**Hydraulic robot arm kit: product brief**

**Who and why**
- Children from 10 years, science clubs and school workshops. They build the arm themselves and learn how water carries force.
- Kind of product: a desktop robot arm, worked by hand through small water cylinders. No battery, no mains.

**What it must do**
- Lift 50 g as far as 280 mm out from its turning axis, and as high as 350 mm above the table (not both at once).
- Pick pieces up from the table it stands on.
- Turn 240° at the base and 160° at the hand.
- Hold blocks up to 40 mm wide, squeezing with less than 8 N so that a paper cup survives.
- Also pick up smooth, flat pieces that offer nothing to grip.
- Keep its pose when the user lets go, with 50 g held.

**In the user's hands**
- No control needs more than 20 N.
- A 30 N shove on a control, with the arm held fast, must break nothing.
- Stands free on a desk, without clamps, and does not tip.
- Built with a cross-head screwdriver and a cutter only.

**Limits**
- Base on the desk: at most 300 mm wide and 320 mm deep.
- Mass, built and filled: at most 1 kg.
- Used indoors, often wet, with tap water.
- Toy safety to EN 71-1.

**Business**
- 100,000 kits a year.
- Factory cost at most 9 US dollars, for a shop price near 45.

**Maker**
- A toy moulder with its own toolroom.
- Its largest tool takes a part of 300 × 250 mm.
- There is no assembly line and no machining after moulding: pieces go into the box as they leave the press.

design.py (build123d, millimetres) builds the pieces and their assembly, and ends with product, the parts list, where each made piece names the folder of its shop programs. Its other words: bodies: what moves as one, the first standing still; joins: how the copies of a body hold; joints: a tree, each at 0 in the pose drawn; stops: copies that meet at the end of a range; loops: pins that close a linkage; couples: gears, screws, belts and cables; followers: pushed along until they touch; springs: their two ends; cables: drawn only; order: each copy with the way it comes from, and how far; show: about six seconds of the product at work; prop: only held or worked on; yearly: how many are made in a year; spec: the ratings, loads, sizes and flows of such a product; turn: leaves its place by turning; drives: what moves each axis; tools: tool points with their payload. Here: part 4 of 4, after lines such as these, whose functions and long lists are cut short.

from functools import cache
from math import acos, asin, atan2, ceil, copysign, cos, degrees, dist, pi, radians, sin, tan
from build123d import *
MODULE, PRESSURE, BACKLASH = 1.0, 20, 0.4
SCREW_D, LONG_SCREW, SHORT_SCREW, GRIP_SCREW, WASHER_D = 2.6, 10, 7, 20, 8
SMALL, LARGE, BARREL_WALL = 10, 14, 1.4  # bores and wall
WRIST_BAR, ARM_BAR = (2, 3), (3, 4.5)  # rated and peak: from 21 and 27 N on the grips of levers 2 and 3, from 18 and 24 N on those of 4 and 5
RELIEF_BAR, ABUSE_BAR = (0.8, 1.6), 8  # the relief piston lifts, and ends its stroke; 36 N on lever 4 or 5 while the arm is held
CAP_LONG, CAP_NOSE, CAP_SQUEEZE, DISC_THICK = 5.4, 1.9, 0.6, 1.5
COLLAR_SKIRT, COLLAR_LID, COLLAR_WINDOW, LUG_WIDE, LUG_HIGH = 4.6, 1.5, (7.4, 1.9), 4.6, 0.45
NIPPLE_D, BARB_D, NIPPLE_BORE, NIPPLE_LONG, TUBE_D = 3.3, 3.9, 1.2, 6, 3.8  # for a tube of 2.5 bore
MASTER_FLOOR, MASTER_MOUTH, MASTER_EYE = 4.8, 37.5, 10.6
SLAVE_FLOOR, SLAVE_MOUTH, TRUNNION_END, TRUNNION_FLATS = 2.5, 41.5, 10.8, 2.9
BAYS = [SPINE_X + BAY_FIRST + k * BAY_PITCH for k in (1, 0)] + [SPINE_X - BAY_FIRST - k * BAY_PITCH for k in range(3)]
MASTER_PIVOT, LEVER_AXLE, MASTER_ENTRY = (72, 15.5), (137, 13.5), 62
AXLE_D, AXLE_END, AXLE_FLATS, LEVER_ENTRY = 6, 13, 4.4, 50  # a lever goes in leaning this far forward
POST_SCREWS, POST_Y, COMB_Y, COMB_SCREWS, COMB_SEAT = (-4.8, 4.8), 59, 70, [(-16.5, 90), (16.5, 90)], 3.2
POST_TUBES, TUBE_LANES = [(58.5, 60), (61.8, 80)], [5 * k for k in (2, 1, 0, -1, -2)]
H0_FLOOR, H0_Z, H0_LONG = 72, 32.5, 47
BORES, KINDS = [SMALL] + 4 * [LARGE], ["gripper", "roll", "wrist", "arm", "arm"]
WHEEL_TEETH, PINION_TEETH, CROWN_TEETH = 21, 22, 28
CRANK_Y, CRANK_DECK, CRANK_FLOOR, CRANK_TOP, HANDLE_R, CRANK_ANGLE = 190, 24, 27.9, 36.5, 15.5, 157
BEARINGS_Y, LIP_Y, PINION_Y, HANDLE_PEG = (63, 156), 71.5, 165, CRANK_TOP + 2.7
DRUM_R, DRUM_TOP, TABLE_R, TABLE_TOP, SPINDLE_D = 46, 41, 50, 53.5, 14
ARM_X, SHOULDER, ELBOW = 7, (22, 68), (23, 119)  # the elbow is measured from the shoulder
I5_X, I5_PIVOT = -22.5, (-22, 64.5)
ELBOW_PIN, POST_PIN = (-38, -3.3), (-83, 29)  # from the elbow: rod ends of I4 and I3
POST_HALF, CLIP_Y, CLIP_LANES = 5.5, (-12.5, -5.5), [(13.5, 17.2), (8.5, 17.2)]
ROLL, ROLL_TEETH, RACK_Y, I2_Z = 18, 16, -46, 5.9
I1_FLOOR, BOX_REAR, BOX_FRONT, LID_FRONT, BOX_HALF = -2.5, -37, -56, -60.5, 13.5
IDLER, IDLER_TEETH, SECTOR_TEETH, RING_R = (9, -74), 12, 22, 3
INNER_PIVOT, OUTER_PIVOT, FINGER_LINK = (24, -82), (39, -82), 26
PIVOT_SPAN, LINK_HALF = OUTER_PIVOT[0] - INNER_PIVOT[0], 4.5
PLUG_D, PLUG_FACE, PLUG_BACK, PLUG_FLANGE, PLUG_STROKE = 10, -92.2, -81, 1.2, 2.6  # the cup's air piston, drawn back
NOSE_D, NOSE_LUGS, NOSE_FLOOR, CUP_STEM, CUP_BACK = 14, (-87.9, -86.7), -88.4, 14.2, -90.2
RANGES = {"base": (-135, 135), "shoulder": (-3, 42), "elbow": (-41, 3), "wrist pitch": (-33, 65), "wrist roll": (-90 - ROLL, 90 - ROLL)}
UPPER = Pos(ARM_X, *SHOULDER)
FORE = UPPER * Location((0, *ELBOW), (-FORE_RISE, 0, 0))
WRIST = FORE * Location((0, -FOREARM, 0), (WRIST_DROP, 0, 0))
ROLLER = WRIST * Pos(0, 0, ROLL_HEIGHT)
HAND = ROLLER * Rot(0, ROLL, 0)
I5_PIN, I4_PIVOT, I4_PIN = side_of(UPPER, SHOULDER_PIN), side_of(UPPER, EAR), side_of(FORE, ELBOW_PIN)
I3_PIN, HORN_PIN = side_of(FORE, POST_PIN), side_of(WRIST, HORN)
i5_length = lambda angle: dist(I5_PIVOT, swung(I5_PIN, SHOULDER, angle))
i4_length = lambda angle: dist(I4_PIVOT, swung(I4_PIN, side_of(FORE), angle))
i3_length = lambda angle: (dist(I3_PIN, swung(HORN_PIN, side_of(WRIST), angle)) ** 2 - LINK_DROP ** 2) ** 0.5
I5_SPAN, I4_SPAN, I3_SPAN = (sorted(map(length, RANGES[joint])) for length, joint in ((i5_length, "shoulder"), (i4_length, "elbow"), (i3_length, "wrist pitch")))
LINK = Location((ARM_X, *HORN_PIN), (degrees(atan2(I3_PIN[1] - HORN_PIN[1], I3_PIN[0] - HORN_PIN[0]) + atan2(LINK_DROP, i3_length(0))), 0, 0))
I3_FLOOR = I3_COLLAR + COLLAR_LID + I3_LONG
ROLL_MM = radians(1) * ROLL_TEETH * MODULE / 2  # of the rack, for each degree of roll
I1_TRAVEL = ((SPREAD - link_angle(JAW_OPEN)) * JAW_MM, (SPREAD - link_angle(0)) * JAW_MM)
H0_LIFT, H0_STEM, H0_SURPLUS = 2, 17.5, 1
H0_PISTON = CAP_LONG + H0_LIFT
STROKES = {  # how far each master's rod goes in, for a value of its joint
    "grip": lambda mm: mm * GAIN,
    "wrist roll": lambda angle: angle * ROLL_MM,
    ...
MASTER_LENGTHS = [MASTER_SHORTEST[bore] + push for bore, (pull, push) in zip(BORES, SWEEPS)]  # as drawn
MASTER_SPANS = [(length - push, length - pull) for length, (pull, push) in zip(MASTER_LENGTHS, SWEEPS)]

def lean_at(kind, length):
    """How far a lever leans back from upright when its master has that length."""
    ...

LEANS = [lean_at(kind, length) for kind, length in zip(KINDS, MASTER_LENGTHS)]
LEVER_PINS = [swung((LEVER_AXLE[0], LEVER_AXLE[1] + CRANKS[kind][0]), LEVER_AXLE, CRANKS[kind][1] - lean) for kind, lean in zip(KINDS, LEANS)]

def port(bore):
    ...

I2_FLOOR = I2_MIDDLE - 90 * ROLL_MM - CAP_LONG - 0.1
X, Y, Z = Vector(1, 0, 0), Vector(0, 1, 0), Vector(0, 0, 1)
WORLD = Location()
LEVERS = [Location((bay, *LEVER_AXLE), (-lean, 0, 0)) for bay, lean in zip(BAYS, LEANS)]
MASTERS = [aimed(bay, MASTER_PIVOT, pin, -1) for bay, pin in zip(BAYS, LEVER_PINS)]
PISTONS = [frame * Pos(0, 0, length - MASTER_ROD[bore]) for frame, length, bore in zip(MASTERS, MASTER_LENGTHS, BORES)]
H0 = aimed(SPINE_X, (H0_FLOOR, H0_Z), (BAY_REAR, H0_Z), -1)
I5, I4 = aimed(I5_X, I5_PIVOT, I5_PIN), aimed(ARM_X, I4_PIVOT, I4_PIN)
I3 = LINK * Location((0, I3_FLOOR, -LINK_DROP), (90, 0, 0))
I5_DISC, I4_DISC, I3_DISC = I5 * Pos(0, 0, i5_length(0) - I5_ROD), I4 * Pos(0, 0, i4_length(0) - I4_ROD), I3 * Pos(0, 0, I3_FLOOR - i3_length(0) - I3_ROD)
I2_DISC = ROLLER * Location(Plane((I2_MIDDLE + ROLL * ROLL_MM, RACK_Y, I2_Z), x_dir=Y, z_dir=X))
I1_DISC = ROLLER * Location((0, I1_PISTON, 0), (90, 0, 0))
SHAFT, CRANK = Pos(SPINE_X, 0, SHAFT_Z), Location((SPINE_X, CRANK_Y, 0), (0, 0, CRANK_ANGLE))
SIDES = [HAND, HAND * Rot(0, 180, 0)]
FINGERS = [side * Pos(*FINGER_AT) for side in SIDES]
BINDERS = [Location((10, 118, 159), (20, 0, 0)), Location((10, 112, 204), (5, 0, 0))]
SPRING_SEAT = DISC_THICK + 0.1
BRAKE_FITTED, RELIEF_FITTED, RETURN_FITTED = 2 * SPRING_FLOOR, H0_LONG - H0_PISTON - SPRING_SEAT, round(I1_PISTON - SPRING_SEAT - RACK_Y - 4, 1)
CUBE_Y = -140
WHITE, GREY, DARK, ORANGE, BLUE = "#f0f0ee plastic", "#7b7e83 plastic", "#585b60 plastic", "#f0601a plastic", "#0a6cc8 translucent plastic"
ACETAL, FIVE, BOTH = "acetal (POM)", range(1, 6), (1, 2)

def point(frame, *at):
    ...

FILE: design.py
def way(frame, direction, long=1):
    return [round(long * v, 4) for v in (Location((0, 0, 0), frame.orientation) * Pos(direction)).position]


def copies(name, *numbers):
    return [f"{name}-{n}" for n in numbers]


def one(*names):
    return [f"{name}-1" for name in names]


def made(material, finish, *names):
    return {name: {"folder": name.lower().replace(" ", "_"), "material": material, "finish": finish} for name in names}


def hinge(name, on, frame, at=(0, 0, 0), axis=X, moves=None, **more):
    return {"name": name, "type": "hinge", "on": on, "moves": moves or name, "at": point(frame, *at), "axis": way(frame, axis), **more}


def slide(name, on, frame, span, now=0, moves=None, **more):
    return {"name": name, "type": "slide", "on": on, "moves": moves or name, "at": point(frame, 0, 0, 0), "axis": way(frame, Z), "range": [round(end - now, 2) for end in span], **more}


def drive(joint, by, bore, speed, bars):
    """A slave cylinder: the water's force on its bore, and the mm a second that a hand gives it."""
    rated, peak = (round(bar / 10 * pi * bore ** 2 / 4, 1) for bar in bars)
    return {"joint": joint, "by": by, "rated": rated, "peak": peak, "speed": speed}


def waterway(frame, mouth, room, bars, **more):
    """From just inside a nipple to the room under its piston."""
    return {"of": "water", "bar": bars[1], "in": point(frame, *mouth), "out": point(frame, *room), "bore": 1, **more}


def put(names, frame, direction, travel):
    return {"put": [names] if isinstance(names, str) else names, "from": way(frame, direction), "travel": travel}


def first(name):
    return {"put": [name]}


def screw_in(names, frame, direction):
    return put(names, frame, direction, 40)


def cylinder(group, barrel, rod, seal, collar, frame, sideways=False):
    """The seal is stretched over the piston, the rod goes into the barrel, and the collar clicks on."""
    closing = {"put": [collar], "path": [way(frame, Z, COLLAR_SKIRT + 1), way(frame, -X, 20)]} if sideways else put(collar, frame, Z, 70)
    return {"group": group, "steps": [first(barrel), {"group": f"{group} piston", "steps": [first(rod), put(seal, frame, -Z, 8)]}, put(f"@{group} piston", frame, Z, 65), closing]}


CORES = one("Gripper lever core", "Roll lever core", "Wrist lever core") + copies("Arm lever core", 1, 2)
BARRELS, COLLARS = (one(f"Small master {kind}") + copies(f"Master {kind}", 1, 2, 3, 4) for kind in ("barrel", "collar"))
RODS = one("Small master rod") + copies("Master rod", 1, 2) + one("Elbow master rod", "Shoulder master rod")
SEALS = one("Small piston seal") + copies("Large piston seal", 1, 2, 3, 4)
STATIONS = list(zip(FIVE, CORES, BARRELS, COLLARS, RODS, SEALS, LEVERS, MASTERS))
I3_STROKE = [I3_FLOOR - length for length in I3_SPAN[::-1]]
LONG_SCREWS = ["Drum", "Foot", "Post", "Comb", "Worm cap", "Shaft cap", "Hub", "Cheek", "Near cover", "Shoulder", "Elbow", "Forearm", "Bracket", "Lid", "Hand", "Knuckle"]
SHORT_SCREWS = ["Bar", "Crank", "Handle", "Wheel", "Far cover", "Stud", "Wrist pin"]


GRIP_RANGE = [round(end, 2) for end in I1_TRAVEL]


def lever_angle(n, length):
    """How far lever n stands forward of its place as drawn when its master has that length."""
    return round(LEANS[n - 1] - lean_at(KINDS[n - 1], length), 1)


LEVER_RANGES = [[lever_angle(n, length) for length in span[::-1]] for n, span in zip(FIVE, MASTER_SPANS)]


def worked(seconds, base, *values):
    """The relief piston seats when the fingers let go."""
    seated = -H0_LIFT if values[0] < 0 else 0
    strokes = [stroke(value) + (seated if n == 1 else 0) for n, stroke, value in zip(FIVE, STROKES.values(), values)]
    levers = {f"lever {n}": lever_angle(n, length - stroke) for n, length, stroke in zip(FIVE, MASTER_LENGTHS, strokes)}
    return {"move": {"base": base, **dict(zip(STROKES, values)), **levers, "relief piston": seated}, "seconds": seconds}


def via(body, frame, at, direction):
    return [body, point(frame, *at), way(frame, Vector(direction).normalized())]


def from_master(n):
    return via(f"master {n}", MASTERS[n - 1], (0, port(BORES[n - 1]), MASTER_FLOOR + 0.9), Y)


def through(binder, lane, back=1):
    return [via("base", binder, (TUBE_LANES[lane], back * y, 0), back * Y) for y in (-2.5, 2.5)]


def up_the_post(lane):
    """Through the comb and the lower binder."""
    return [via("base", WORLD, (TUBE_LANES[lane], COMB_Y + 0.5, z), Z) for z in (84, 124)] + through(BINDERS[0], lane)


def round_the_loop(lane):
    """The slack that lets the base turn, up to the upper binder."""
    return [via("base", WORLD, (10 + TUBE_LANES[lane], 145, 183), Z)] + through(BINDERS[1], lane, -1)


def along_forearm(lane, side):
    """Through the clip, and out from under the hood to one side."""
    clip = [via("forearm", FORE, (CLIP_LANES[lane][0], y, CLIP_LANES[lane][1]), -Y) for y in (CLIP_Y[1] + 1, CLIP_Y[0] - 1)]
    return clip + [via("forearm", FORE, (side * 5, -60, 14.1), -Y), via("forearm", FORE, (side * 15, -76, 14.1), (side, -0.45, 0))]

TUBES = [
    [from_master(1), via("base", WORLD, (66, 66, 41), (-1, 0, -0.05)), via("base", H0, (-port(SMALL), 0, 0.9), X)],
    [via("base", H0, (0, port(SMALL), 0.9), Y), *up_the_post(0), *round_the_loop(0), *along_forearm(0, 1), via("forearm", FORE, (39, -100, 11), -Y), via("wrist", ROLLER, (port(LARGE) + 4, I1_FLOOR - 0.9, 0), -X)],
    [from_master(2), via("base", WORLD, (30, 68, 56), (-1, 0.1, 0.5)), *up_the_post(1), *round_the_loop(1), *along_forearm(1, -1), via("forearm", FORE, (-38, -112, 22), (-0.3, -1, 0.1)),
     via("wrist", ROLLER, (I2_FLOOR + 0.9, RACK_Y + port(LARGE), I2_Z), -Y)],
    [from_master(3), *up_the_post(2), via("base", WORLD, (9, 167, 194), Z), via("base", WORLD, (8, 136, 216.5), (0, -1, 0.1)), via("link", I3, (0, 0, -1.6 - NIPPLE_LONG), Z)],
    [from_master(4), via("base", WORLD, (-32, 68, 55), (1, 0.1, 0.4)), *up_the_post(3), *round_the_loop(3), via("upper arm", UPPER, (-2, 50, 112), (0, -0.55, -0.85)), via("upper arm", UPPER, (0, 20, 76), (0, -0.9, -0.45)),
     via("elbow barrel", I4, (0, port(SMALL), SLAVE_FLOOR + 0.9), -Y)],
    [from_master(5), via("base", WORLD, (-55, 64, 54), (1, 0, 0.25)), *up_the_post(4), *round_the_loop(4), via("upper arm", UPPER, (-9, 56, 114), (-0.15, -0.5, -1)), via("upper arm", UPPER, (-17, 43, 72), (-0.15, -0.25, -1)),
     via("upper arm", UPPER, (-22, 35, 36), (-0.15, -0.2, -1)),
     via("turret", WORLD, (I5_X, 7, 56), (0, -1, -0.9)), via("turret", WORLD, (I5_X, -2.6, 51.6), -Y), via("shoulder barrel", I5, (0, port(SMALL), SLAVE_FLOOR + 0.9), -Y)],
]

product = {
    "name": "Hydraulic robot arm kit",
    "yearly": 100000,
    "pieces": {
        **made("ABS", GREY, "Console", "Drum", "Foot", "Tube post", "Crank", "Worm cap", "Shaft cap", "Bar cover"),
        **made("ABS", DARK, "Near cheek", "Far cheek", "Elbow bracket", "Wrist post", "Near wrist bracket", "Far wrist bracket", "Gripper lever core", "Roll lever core", "Wrist lever core",
               "Arm lever core", "Carrier"),
        **made("ABS", WHITE, "Turntable", "Upper arm", "Near cover", "Far cover", "Near forearm shell", "Far forearm shell", "Wrist link", "Wrist cover", "Knuckle cover", "Knuckle plate", "Finger", "Cup plug", "Lever",
               "Small master collar", "Master collar", "Slave collar", "Wrist collar"),
        **made("ABS", ORANGE, "Grip", "Handle", "Comb", "Binder", "Tube clip", "Relief cap", "Outer link", "Cup seat"),
        **made(ACETAL, DARK, "Worm shaft", "Inner link", "Idler"),
        **made(ACETAL, WHITE, "Finger pin"),
        **made(ACETAL, ORANGE, "Pinion", "Worm wheel", "Spindle", "Small master rod", "Master rod", "Relief piston", "Shoulder rod", "Elbow rod", "Wrist rod", "Roll rack", "Gripper rod", "Roll pinion",
               "Elbow master rod", "Shoulder master rod", "Shoulder pin", "Shoulder cap", "Elbow pin", "Elbow cap", "Wrist pin"),
        **made("PC", BLUE, "Small master barrel", "Master barrel", "Relief barrel", "Slave barrel", "Wrist barrel", "Link cap", "Wrist housing", "Wrist lid", "Hand shell"),
        **made("rubber EPDM", "black rubber", "Small piston seal", "Large piston seal"),
        **made("rubber NR", "black rubber", "Brake pad"),
        **made("silicone", "#d0201c plastic", "Suction cup"),
        **made("foam", "black foam", "Finger sponge", "Square sponge", "Oblong sponge"),
        **made("spring steel", "steel", "Brake spring", "Relief spring", "Return spring", "Cup spring"),
        **made("mild steel S235", "zinc steel", "Short bar", "Long bar"),
        **{f"{name} screw": {"bought": f"TAPPING {SCREW_D}x{LONG_SCREW}"} for name in LONG_SCREWS},
        "Grip screw": {"bought": f"TAPPING {SCREW_D}x{GRIP_SCREW}"},
        **{f"{name} screw": {"bought": f"washer-head tapping screw {SCREW_D} x {SHORT_SCREW}", "material": "steel", "finish": "zinc steel", "grams": 0.5,
                             "threads": [{"male": True, "d": SCREW_D, "pitch": -1.17, "from": [0, 0, 0], "to": [0, 0, -SHORT_SCREW]}]} for name in SHORT_SCREWS},
        "Cube": {"bought": "toy cube", "prop": True, "material": "plastic", "finish": "#6cc4ec plastic", "grams": 30},
    },
    "bodies": {
        "base": one("Console"),
        "crank": one("Crank", "Handle screw"),
        "handle": one("Handle"),
        "shaft": one("Worm shaft", "Pinion"),
        "turret": one("Turntable", "Spindle", "Worm wheel", "Wheel screw", "Near cheek", "Far cheek") + copies("Hub screw", 1, 2, 3, 4) + copies("Cheek screw", 1, 2, 3, 4),
        "upper arm": one("Upper arm", "Near cover", "Far cover", "Stud screw", "Elbow bracket", "Shoulder pin", "Shoulder cap", "Shoulder screw", "Elbow pin", "Elbow cap", "Elbow screw")
        + copies("Near cover screw", 1, 2, 3, 4) + copies("Far cover screw", 1, 2),
        "forearm": one("Near forearm shell", "Far forearm shell", "Wrist post", "Tube clip") + copies("Forearm screw", 1, 2, 3),
        "wrist": one("Near wrist bracket", "Far wrist bracket", "Wrist pin", "Wrist pin screw", "Wrist cover", "Wrist housing", "Wrist lid", "Return spring") + copies("Bracket screw", 1, 2) + copies("Lid screw", 1, 2),
        "hand": one("Roll pinion", "Cup seat", "Suction cup", "Cup spring") + copies("Hand screw", 1, 2, 3, 4) + [f"{name}-{n}" for name in ("Hand shell", "Knuckle cover", "Knuckle plate", "Knuckle screw") for n in BOTH],
        **{f"{name.lower()} {n}": [f"{name}-{n}"] for name in ("Idler", "Inner link", "Outer link") for n in BOTH},
        **{f"finger {n}": [f"Finger-{n}", f"Finger sponge-{n}"] + copies("Finger pin", 2 * n - 1, 2 * n) for n in BOTH},
        "cup piston": one("Cup plug"),
        "gripper rod": ["Gripper rod-1", "Large piston seal-5"],
        "roll rack": ["Roll rack-1", "Large piston seal-6"],
        "link": one("Wrist link", "Link cap", "Wrist barrel", "Wrist collar"),
        "wrist rod": ["Wrist rod-1", "Small piston seal-3"],
        "elbow barrel": ["Slave barrel-1", "Slave collar-1"],
        "elbow rod": ["Elbow rod-1", "Small piston seal-4"],
        "shoulder barrel": ["Slave barrel-2", "Slave collar-2"],
        "shoulder rod": ["Shoulder rod-1", "Small piston seal-5"],
        "relief piston": ["Relief piston-1", "Small piston seal-2"],
        **{f"lever {n}": [core] + [f"{name}-{n}" for name in ("Lever", "Grip", "Grip screw", "Brake spring")] + [f"{name}-{2 * n - k}" for name in ("Carrier", "Brake pad") for k in (0, 1)] for n, core in zip(FIVE, CORES)},
        **{f"master {n}": [barrel, collar] for n, barrel, collar in zip(FIVE, BARRELS, COLLARS)},
        **{f"master rod {n}": [rod, seal] for n, rod, seal in zip(FIVE, RODS, SEALS)},
        "cube": one("Cube"),
    },
    "joins": [
        *[[f"Square sponge-{n}", on, "glue"] for n, on in enumerate(copies("Foot", 1, 2) + 2 * one("Console"), 1)],
        *[[f"Oblong sponge-{n}", on, "glue"] for n, on in enumerate(2 * one("Drum") + 2 * one("Console"), 1)],
        *[[f"Finger sponge-{n}", f"Finger-{n}", "glue"] for n in BOTH],
        *[[f"Finger pin-{2 * n - k}", f"Finger-{n}", "snap"] for n in BOTH for k in (0, 1)],
        *[[f"Brake pad-{n}", f"Carrier-{n}", "press"] for n in range(1, 11)],
        *[[collar, barrel, "snap"] for collar, barrel in zip(COLLARS + one("Wrist collar") + copies("Slave collar", 1, 2) + one("Relief cap"), BARRELS + one("Wrist barrel") + copies("Slave barrel", 1, 2) + one("Relief barrel"))],
        *[[seal, rod, "snap"] for seal, rod in zip(SEALS + copies("Small piston seal", 2, 3, 4, 5) + copies("Large piston seal", 5, 6), RODS + one("Relief piston", "Wrist rod", "Elbow rod", "Shoulder rod", "Gripper rod", "Roll rack"))],
        *[[piece, "Console-1", "snap"] for piece in one("Relief barrel", "Worm shaft")],
        *[[piece, core, "snap"] for n, rod, core in zip(FIVE, RODS, CORES) for piece in [rod] + copies("Carrier", 2 * n - 1, 2 * n)],
        *[[f"Knuckle {plate}-{n}", f"Hand shell-{shell}", "snap"] for n in BOTH for plate, shell in (("cover", n), ("plate", 3 - n))],
        ["Wrist rod-1", "Wrist post-1", "snap"], ["Link cap-1", "Wrist link-1", "snap"], ["Suction cup-1", "Cup seat-1", "snap"],
        ["Pinion-1", "Worm shaft-1", "press"],  # the square carries the torque, and the console's window keeps the pinion on
    ],
    "joints": [
        hinge("base", "base", WORLD, (0, 0, DRUM_TOP), Z, "turret", range=list(RANGES["base"])),
        # What holds the next five joints is the water behind the piston, shut in by the braked lever; holds_by names the seal
        hinge("shoulder", "turret", UPPER, moves="upper arm", range=list(RANGES["shoulder"]), holds_by=["Small piston seal-5", "Slave barrel-2"]),
        hinge("elbow", "upper arm", FORE, moves="forearm", range=list(RANGES["elbow"]), holds_by=["Small piston seal-4", "Slave barrel-1"]),
        hinge("wrist pitch", "forearm", WRIST, moves="wrist", range=list(RANGES["wrist pitch"]), holds_by=["Small piston seal-3", "Wrist barrel-1"]),
        hinge("wrist roll", "wrist", ROLLER, (0, BOX_FRONT, 0), Y, "hand", range=list(RANGES["wrist roll"])),
        slide("grip", "wrist", I1_DISC, GRIP_RANGE, moves="gripper rod", holds_by=["Large piston seal-5", "Wrist housing-1"]),
        slide("cup piston", "hand", HAND * Location((0, CUP_BACK, 0), (90, 0, 0)), (0, PLUG_STROKE)),
        hinge("shaft", "base", SHAFT, (0, BEARINGS_Y[0], 0), Y),
        hinge("crank", "base", CRANK, (0, 0, CRANK_FLOOR), Z),
        hinge("handle", "crank", CRANK, (HANDLE_R, 0, CRANK_TOP + 1), Z),
        slide("roll cylinder", "wrist", I2_DISC, [end * ROLL_MM for end in RANGES["wrist roll"]], moves="roll rack"),
        *[hinge(f"{name} {n}", "hand", side, (*at, 0), Z) for n, side in zip(BOTH, SIDES) for name, at in (("idler", IDLER), ("inner link", INNER_PIVOT), ("outer link", OUTER_PIVOT))],
        *[hinge(f"finger {n}", f"inner link {n}", place, axis=Z) for n, place in zip(BOTH, FINGERS)],
        hinge("shoulder barrel", "turret", I5), slide("shoulder cylinder", "shoulder barrel", I5_DISC, I5_SPAN, i5_length(0), "shoulder rod"),
        hinge("elbow barrel", "upper arm", I4), slide("elbow cylinder", "elbow barrel", I4_DISC, I4_SPAN, i4_length(0), "elbow rod"),
        hinge("wrist rod", "forearm", FORE, (0, *POST_PIN)), slide("wrist cylinder", "wrist rod", I3 * Rot(180, 0, 0), I3_STROKE, I3_FLOOR - i3_length(0), "link"),
        slide("relief piston", "base", H0 * Pos(0, 0, H0_PISTON), (CAP_LONG, H0_LONG - H0_STEM), H0_PISTON, holds_by="load"),
        # Each brake holds 0.45 N m and its two seals 0.05 more; the shoulder with 50 g at full reach asks 0.36. An idle lever takes 9 N, and 16 N lifts that load.
        *[hinge(f"lever {n}", "base", place, range=span, holds_by=[f"Brake pad-{2 * n}", "Console-1"]) for n, place, span in zip(FIVE, LEVERS, LEVER_RANGES)],
        *[hinge(f"master rod {n}", f"lever {n}", WORLD, (bay, *pin)) for n, bay, pin in zip(FIVE, BAYS, LEVER_PINS)],
        *[slide(f"master {n}", f"master rod {n}", place * Rot(180, 0, 0), span, length) for n, place, span, length in zip(FIVE, PISTONS, MASTER_SPANS, MASTER_LENGTHS)],
        slide("cube", "hand", HAND * Location((0, CUBE_Y, 0), (90, 0, 0)), (0, 40), loose=True),  # the pads grip it by friction
    ],
    # Pushed forward, a lever ends where its piston's cap meets the barrel's floor; pulled back, on the console's fin. Its slave is then at its own end.
    "stops": [{"joint": "base", "at": end, "between": one("Turntable", "Drum")} for end in RANGES["base"]]
    + [{"joint": f"lever {n}", "at": span[1], "between": [seal, barrel]} for n, span, seal, barrel in zip(FIVE, LEVER_RANGES, SEALS, BARRELS)]
    + [{"joint": f"lever {n}", "at": span[0], "between": [core, "Console-1"]} for n, span, core in zip(FIVE, LEVER_RANGES, CORES)],
    "loops": [
        {"between": ["shoulder rod", "upper arm"], "at": [I5_X, *I5_PIN], "axis": [1, 0, 0]},
        {"between": ["elbow rod", "forearm"], "at": [ARM_X, *I4_PIN], "axis": [1, 0, 0]},
        {"between": ["link", "wrist"], "at": [ARM_X, *HORN_PIN], "axis": [1, 0, 0]},
        *[{"between": [f"outer link {n}", f"finger {n}"], "at": point(place, PIVOT_SPAN, 0, 0), "axis": way(place, Z)} for n, place in zip(BOTH, FINGERS)],
        *[{"between": [f"master {n}", "base"], "at": [bay, *MASTER_PIVOT], "axis": [1, 0, 0]} for n, bay in zip(FIVE, BAYS)],
    ],
    "couples": [
        {"follows": "shaft", "drive": "base", "ratio": -WHEEL_TEETH, "between": one("Worm shaft", "Worm wheel")},
        {"follows": "crank", "drive": "shaft", "ratio": PINION_TEETH / CROWN_TEETH, "between": one("Crank", "Pinion")},
        {"follows": "roll cylinder", "drive": "wrist roll", "ratio": ROLL_MM, "between": one("Roll rack", "Roll pinion")},
        *[{"follows": f"idler {n}", "drive": "grip", "ratio": degrees(2 / (IDLER_TEETH * MODULE)), "between": [f"Idler-{n}", "Gripper rod-1"]} for n in BOTH],
        *[{"follows": f"inner link {n}", "drive": f"idler {n}", "ratio": -IDLER_TEETH / SECTOR_TEETH, "between": [f"Inner link-{n}", f"Idler-{n}"]} for n in BOTH],
    ],
    "followers": [{"joint": "cup piston", "between": one("Cup plug", "Gripper rod"), "toward": -1}],
    "springs": [
        {"copy": "Relief spring-1", "from": ["relief piston", point(H0, 0, 0, H0_PISTON + SPRING_SEAT)], "to": ["base", point(H0, 0, 0, H0_LONG)]},
        {"copy": "Return spring-1", "from": ["gripper rod", point(I1_DISC, 0, 0, SPRING_SEAT)], "to": ["hand", point(I1_DISC, 0, 0, SPRING_SEAT + RETURN_FITTED)]},
        {"copy": "Cup spring-1", "from": ["hand", point(HAND, 0, NOSE_FLOOR, 0)], "to": ["cup piston", point(HAND, 0, PLUG_BACK - PLUG_FLANGE, 0)]},
    ],
    # There is no electric supply. Five closed water circuits, each fed by its lever, in tubes cut to 80, 500, 560, 380, 420 and 530:
    # 1: master H1 - tube 0 - relief cylinder H0 - tube 1 - gripper I1;  2: H2 - tube 2 - roll I2;  3: H3 - tube 3 - wrist I3;
    # 4: H4 - tube 4 - elbow I4;  5: H5 - tube 5 - shoulder I5. Each is filled under water before the comb goes on.
    "cables": [{"d": TUBE_D, "finish": "#1478d2 plastic", "through": tube} for tube in TUBES],
    "drives": [  # the base has none: its crank is turned by hand, 16.5 turns to one
        drive("shoulder cylinder", ["Slave barrel-2", "Shoulder rod-1"], SMALL, 25, ARM_BAR),
        drive("elbow cylinder", ["Slave barrel-1", "Elbow rod-1"], SMALL, 25, ARM_BAR),
        drive("wrist cylinder", one("Wrist barrel", "Wrist rod"), SMALL, 45, WRIST_BAR),
        drive("roll cylinder", one("Wrist housing", "Roll rack"), LARGE, 25, WRIST_BAR),
        drive("grip", one("Wrist housing", "Gripper rod"), LARGE, 12, RELIEF_BAR),
    ],
    "tools": [{"on": "Hand shell-1", "at": point(HAND, 0, CUBE_Y, 0), "payload_kg": 0.05}],
    "order": [
        first("Console-1"),
        put(one("Short bar", "Long bar"), WORLD, -Z, 30), put(copies("Bar cover", 1, 2), WORLD, -Z, 20), screw_in(copies("Bar screw", 1, 2), WORLD, -Z),
        put("Tube post-1", WORLD, Z, 30), screw_in(copies("Post screw", 1, 2), WORLD, -Z),
        put("Crank-1", WORLD, Z, 20), screw_in("Crank screw-1", WORLD, Z), put("Handle-1", WORLD, Z, 20), screw_in("Handle screw-1", WORLD, Z),
        *[step for n, core, barrel, collar, rod, seal, lever, master in STATIONS for step in (
            {"group": f"lever {n}", "steps": [
                first(core), put(f"Brake spring-{n}", lever, X, 20),
                *[put(f"{name}-{2 * n - k}", lever, out, 20) for k, out in enumerate((-X, X)) for name in ("Carrier", "Brake pad")]]},
            {"put": [f"@lever {n}"], "turn": {"at": point(lever, 0, 0, 0), "axis": [1, 0, 0], "angle": LEANS[n - 1] + LEVER_ENTRY}, "path": [[0, 0, -60]]},
            put(f"Lever-{n}", lever, Z, 20), put(f"Grip-{n}", lever, Z, 15), screw_in(f"Grip screw-{n}", lever, Z),
            cylinder(f"master {n}", barrel, rod, seal, collar, master),
            {"put": [f"@master {n}"], "turn": {"at": point(master, 0, 0, 0), "axis": [1, 0, 0], "angle": MASTER_ENTRY - degrees(asin(way(master, Z)[2]))},
             "path": [way(Rot(MASTER_ENTRY, 0, 0), Z, 6.5), [0, 0, 40]]})],
        {"group": "relief", "steps": [
            first("Relief barrel-1"), {"group": "relief piston", "steps": [first("Relief piston-1"), put("Small piston seal-2", H0, -Z, 8)]},
            put("@relief piston", H0, Z, 55), put("Relief spring-1", H0, Z, 50), put("Relief cap-1", H0, Z, 15)]},
        put("@relief", WORLD, Z, 30),
        put("Drum-1", WORLD, -Z, 50), screw_in(copies("Drum screw", 1, 2), WORLD, -Z),
        put(copies("Foot", 1, 2), WORLD, -Z, 20), screw_in(copies("Foot screw", 1, 2), WORLD, -Z),
        {"group": "hand", "steps": [
            first("Wrist housing-1"),
            {"group": "roll piston", "steps": [first("Roll rack-1"), put("Large piston seal-6", I2_DISC, -Z, 8)]}, put("@roll piston", ROLLER, X, 50),
            {"group": "grip piston", "steps": [first("Gripper rod-1"), put("Large piston seal-5", I1_DISC, -Z, 8)]}, put("@grip piston", ROLLER, -Y, 60),
            put("Return spring-1", ROLLER, -Y, 75), put("Roll pinion-1", ROLLER, -Y, 45), put("Wrist lid-1", ROLLER, -Y, 50), screw_in(copies("Lid screw", 1, 2), ROLLER, -Y),
            {"group": "cup", "steps": [first("Cup seat-1"), put("Suction cup-1", HAND, -Y, 10), put("Cup spring-1", HAND, Y, 15), put("Cup plug-1", HAND, Y, 20)]},
            put("@cup", HAND, -Y, 20), put("Hand shell-2", HAND, -Z, 25), put(copies("Idler", 1, 2), HAND, Z, 25),
            put("Hand shell-1", HAND, Z, 25), screw_in(copies("Hand screw", 1, 2), HAND, Z), screw_in(copies("Hand screw", 3, 4), HAND, -Z),
            *[step for n, side in zip(BOTH, SIDES) for step in (
                {"group": f"finger {n}", "steps": [
                    first(f"Knuckle plate-{n}"), put([f"Inner link-{n}", f"Outer link-{n}"], side, Z, 25), put(f"Knuckle cover-{n}", side, Z, 20), screw_in(f"Knuckle screw-{n}", side, -Z),
                    put(f"Finger-{n}", side, -Y, 20), put(copies("Finger pin", 2 * n - 1, 2 * n), side, Z, 25), put(f"Finger sponge-{n}", side, -X, 10)]},
                put(f"@finger {n}", side, X, 30))]]},
        {"group": "wrist", "steps": [
            first("@hand"), put("Wrist cover-1", WRIST, Z, 20), put("Far wrist bracket-1", WRIST, -X, 60), put("Wrist link-1", WRIST, X, 30),
            put("Near wrist bracket-1", WRIST, X, 40), screw_in(copies("Bracket screw", 1, 2), WRIST, X)]},
        cylinder("elbow cylinder", "Slave barrel-1", "Elbow rod-1", "Small piston seal-4", "Slave collar-1", I4, True),
        {"group": "forearm", "steps": [
            first("Far forearm shell-1"), put(one("Wrist post", "Tube clip") + ["@elbow cylinder"], FORE, X, 40), put("Near forearm shell-1", FORE, X, 30), screw_in(copies("Forearm screw", 1, 2, 3), FORE, X),
            put("@wrist", FORE, Z, 45), put("Wrist pin-1", WRIST, X, 30), screw_in("Wrist pin screw-1", WRIST, -X),
            cylinder("wrist cylinder", "Wrist barrel-1", "Wrist rod-1", "Small piston seal-3", "Wrist collar-1", I3, True), put("@wrist cylinder", LINK, Z, 30), put("Link cap-1", LINK, Z, 15)]},
        {"group": "arm", "steps": [
            first("Upper arm-1"), put("@forearm", UPPER, -X, 50), put("Elbow pin-1", UPPER, -X, 40), put("Elbow cap-1", UPPER, X, 15), screw_in("Elbow screw-1", UPPER, -X),
            put("Far cover-1", UPPER, -X, 15), screw_in(copies("Far cover screw", 1, 2), UPPER, X),
            put("Near cover-1", UPPER, X, 20), put("Elbow bracket-1", UPPER, -X, 50), screw_in(copies("Near cover screw", 1, 2, 3, 4), UPPER, -X)]},
        {"group": "turret", "steps": [
            first("Turntable-1"), put("Far cheek-1", WORLD, Z, 15), screw_in(copies("Cheek screw", 3, 4), WORLD, -Z),
            cylinder("shoulder cylinder", "Slave barrel-2", "Shoulder rod-1", "Small piston seal-5", "Slave collar-2", I5, True),
            {"put": ["@shoulder cylinder"], "turn": {"at": point(I5, 0, 0, 0), "axis": [1, 0, 0], "angle": degrees(acos(way(I5, Z)[2]))}, "path": [[0, 0, 20]]},
            put("@arm", WORLD, X, 80), screw_in("Stud screw-1", UPPER, -X), {"put": ["Near cheek-1"], "path": [[0, 0, 2], [40, 0, 0]]}, screw_in(copies("Cheek screw", 1, 2), WORLD, -Z),
            put("Shoulder pin-1", UPPER, -X, 30), put("Shoulder cap-1", UPPER, X, 20), screw_in("Shoulder screw-1", UPPER, -X),
            put("Spindle-1", WORLD, -Z, 15), screw_in(copies("Hub screw", 1, 2, 3, 4), WORLD, -Z)]},
        put("@turret", WORLD, Z, 40), put("Worm wheel-1", WORLD, -Z, 25), screw_in("Wheel screw-1", WORLD, -Z),
        {"group": "shaft", "steps": [first("Worm shaft-1"), put("Pinion-1", WORLD, Y, 20)]}, put("@shaft", WORLD, -Z, 30),
        put("Worm cap-1", WORLD, -Z, 20), screw_in("Worm cap screw-1", WORLD, -Z),
        put("Shaft cap-1", WORLD, -Z, 20), screw_in(copies("Shaft cap screw", 1, 2), WORLD, -Z),
        put(copies("Square sponge", 1, 2, 3, 4) + copies("Oblong sponge", 1, 2, 3, 4), WORLD, -Z, 10),
        put("Comb-1", WORLD, Y, 15), screw_in(copies("Comb screw", 1, 2), WORLD, Y), put(copies("Binder", 1, 2), WORLD, Y, 15), put("Cube-1", HAND, -Y, 40),
    ],
    "show": [
        worked(1.3, 40, 0, -80, -20, -35, 0),
        worked(1.2, -30, 0, -ROLL, 30, -25, 18),
        worked(0.9, -30, 0, -ROLL, 63.7, -10.7, 30),
        worked(0.5, -30, GRIP_RANGE[0], -ROLL, 63.7, -10.7, 30),
        worked(0.5, -30, 0, -ROLL, 63.7, -10.7, 30),
        worked(1.6, 0, 0, 0, 0, 0, 0),
    ],
    "spec": {
        "grams": 900,
        "flows": [
            *[waterway(frame, (0, port(bore) - 0.5, MASTER_FLOOR + 0.9), (0, 0, MASTER_FLOOR + 0.5), bars) for frame, bore, bars in zip(MASTERS, BORES, (RELIEF_BAR, WRIST_BAR, WRIST_BAR, ARM_BAR, ARM_BAR))],
            *[waterway(frame, (0, port(SMALL) - 0.5, SLAVE_FLOOR + 0.9), (0, 0, SLAVE_FLOOR + 0.5), ARM_BAR) for frame in (I4, I5)],
            waterway(H0, (0.5 - port(SMALL), 0, 0.9), (0, port(SMALL) - 0.5, 0.9), RELIEF_BAR, open={"relief piston": -H0_LIFT}),
            waterway(I3, (0, 0, -1 - NIPPLE_LONG), (0, 0, 1), WRIST_BAR),
            waterway(ROLLER, (I2_FLOOR + 0.9, RACK_Y + port(LARGE) - 0.5, I2_Z), (I2_FLOOR + 0.5, RACK_Y, I2_Z), WRIST_BAR),
            waterway(ROLLER, (port(LARGE) + 3.5, I1_FLOOR - 0.9, 0), (0, I1_FLOOR - 0.5, 0), RELIEF_BAR),
        ],
        "loads": [{"in": barrel, "bar": ABUSE_BAR} for barrel in BARRELS + copies("Slave barrel", 1, 2) + one("Relief barrel", "Wrist barrel", "Wrist housing")],
    },
}
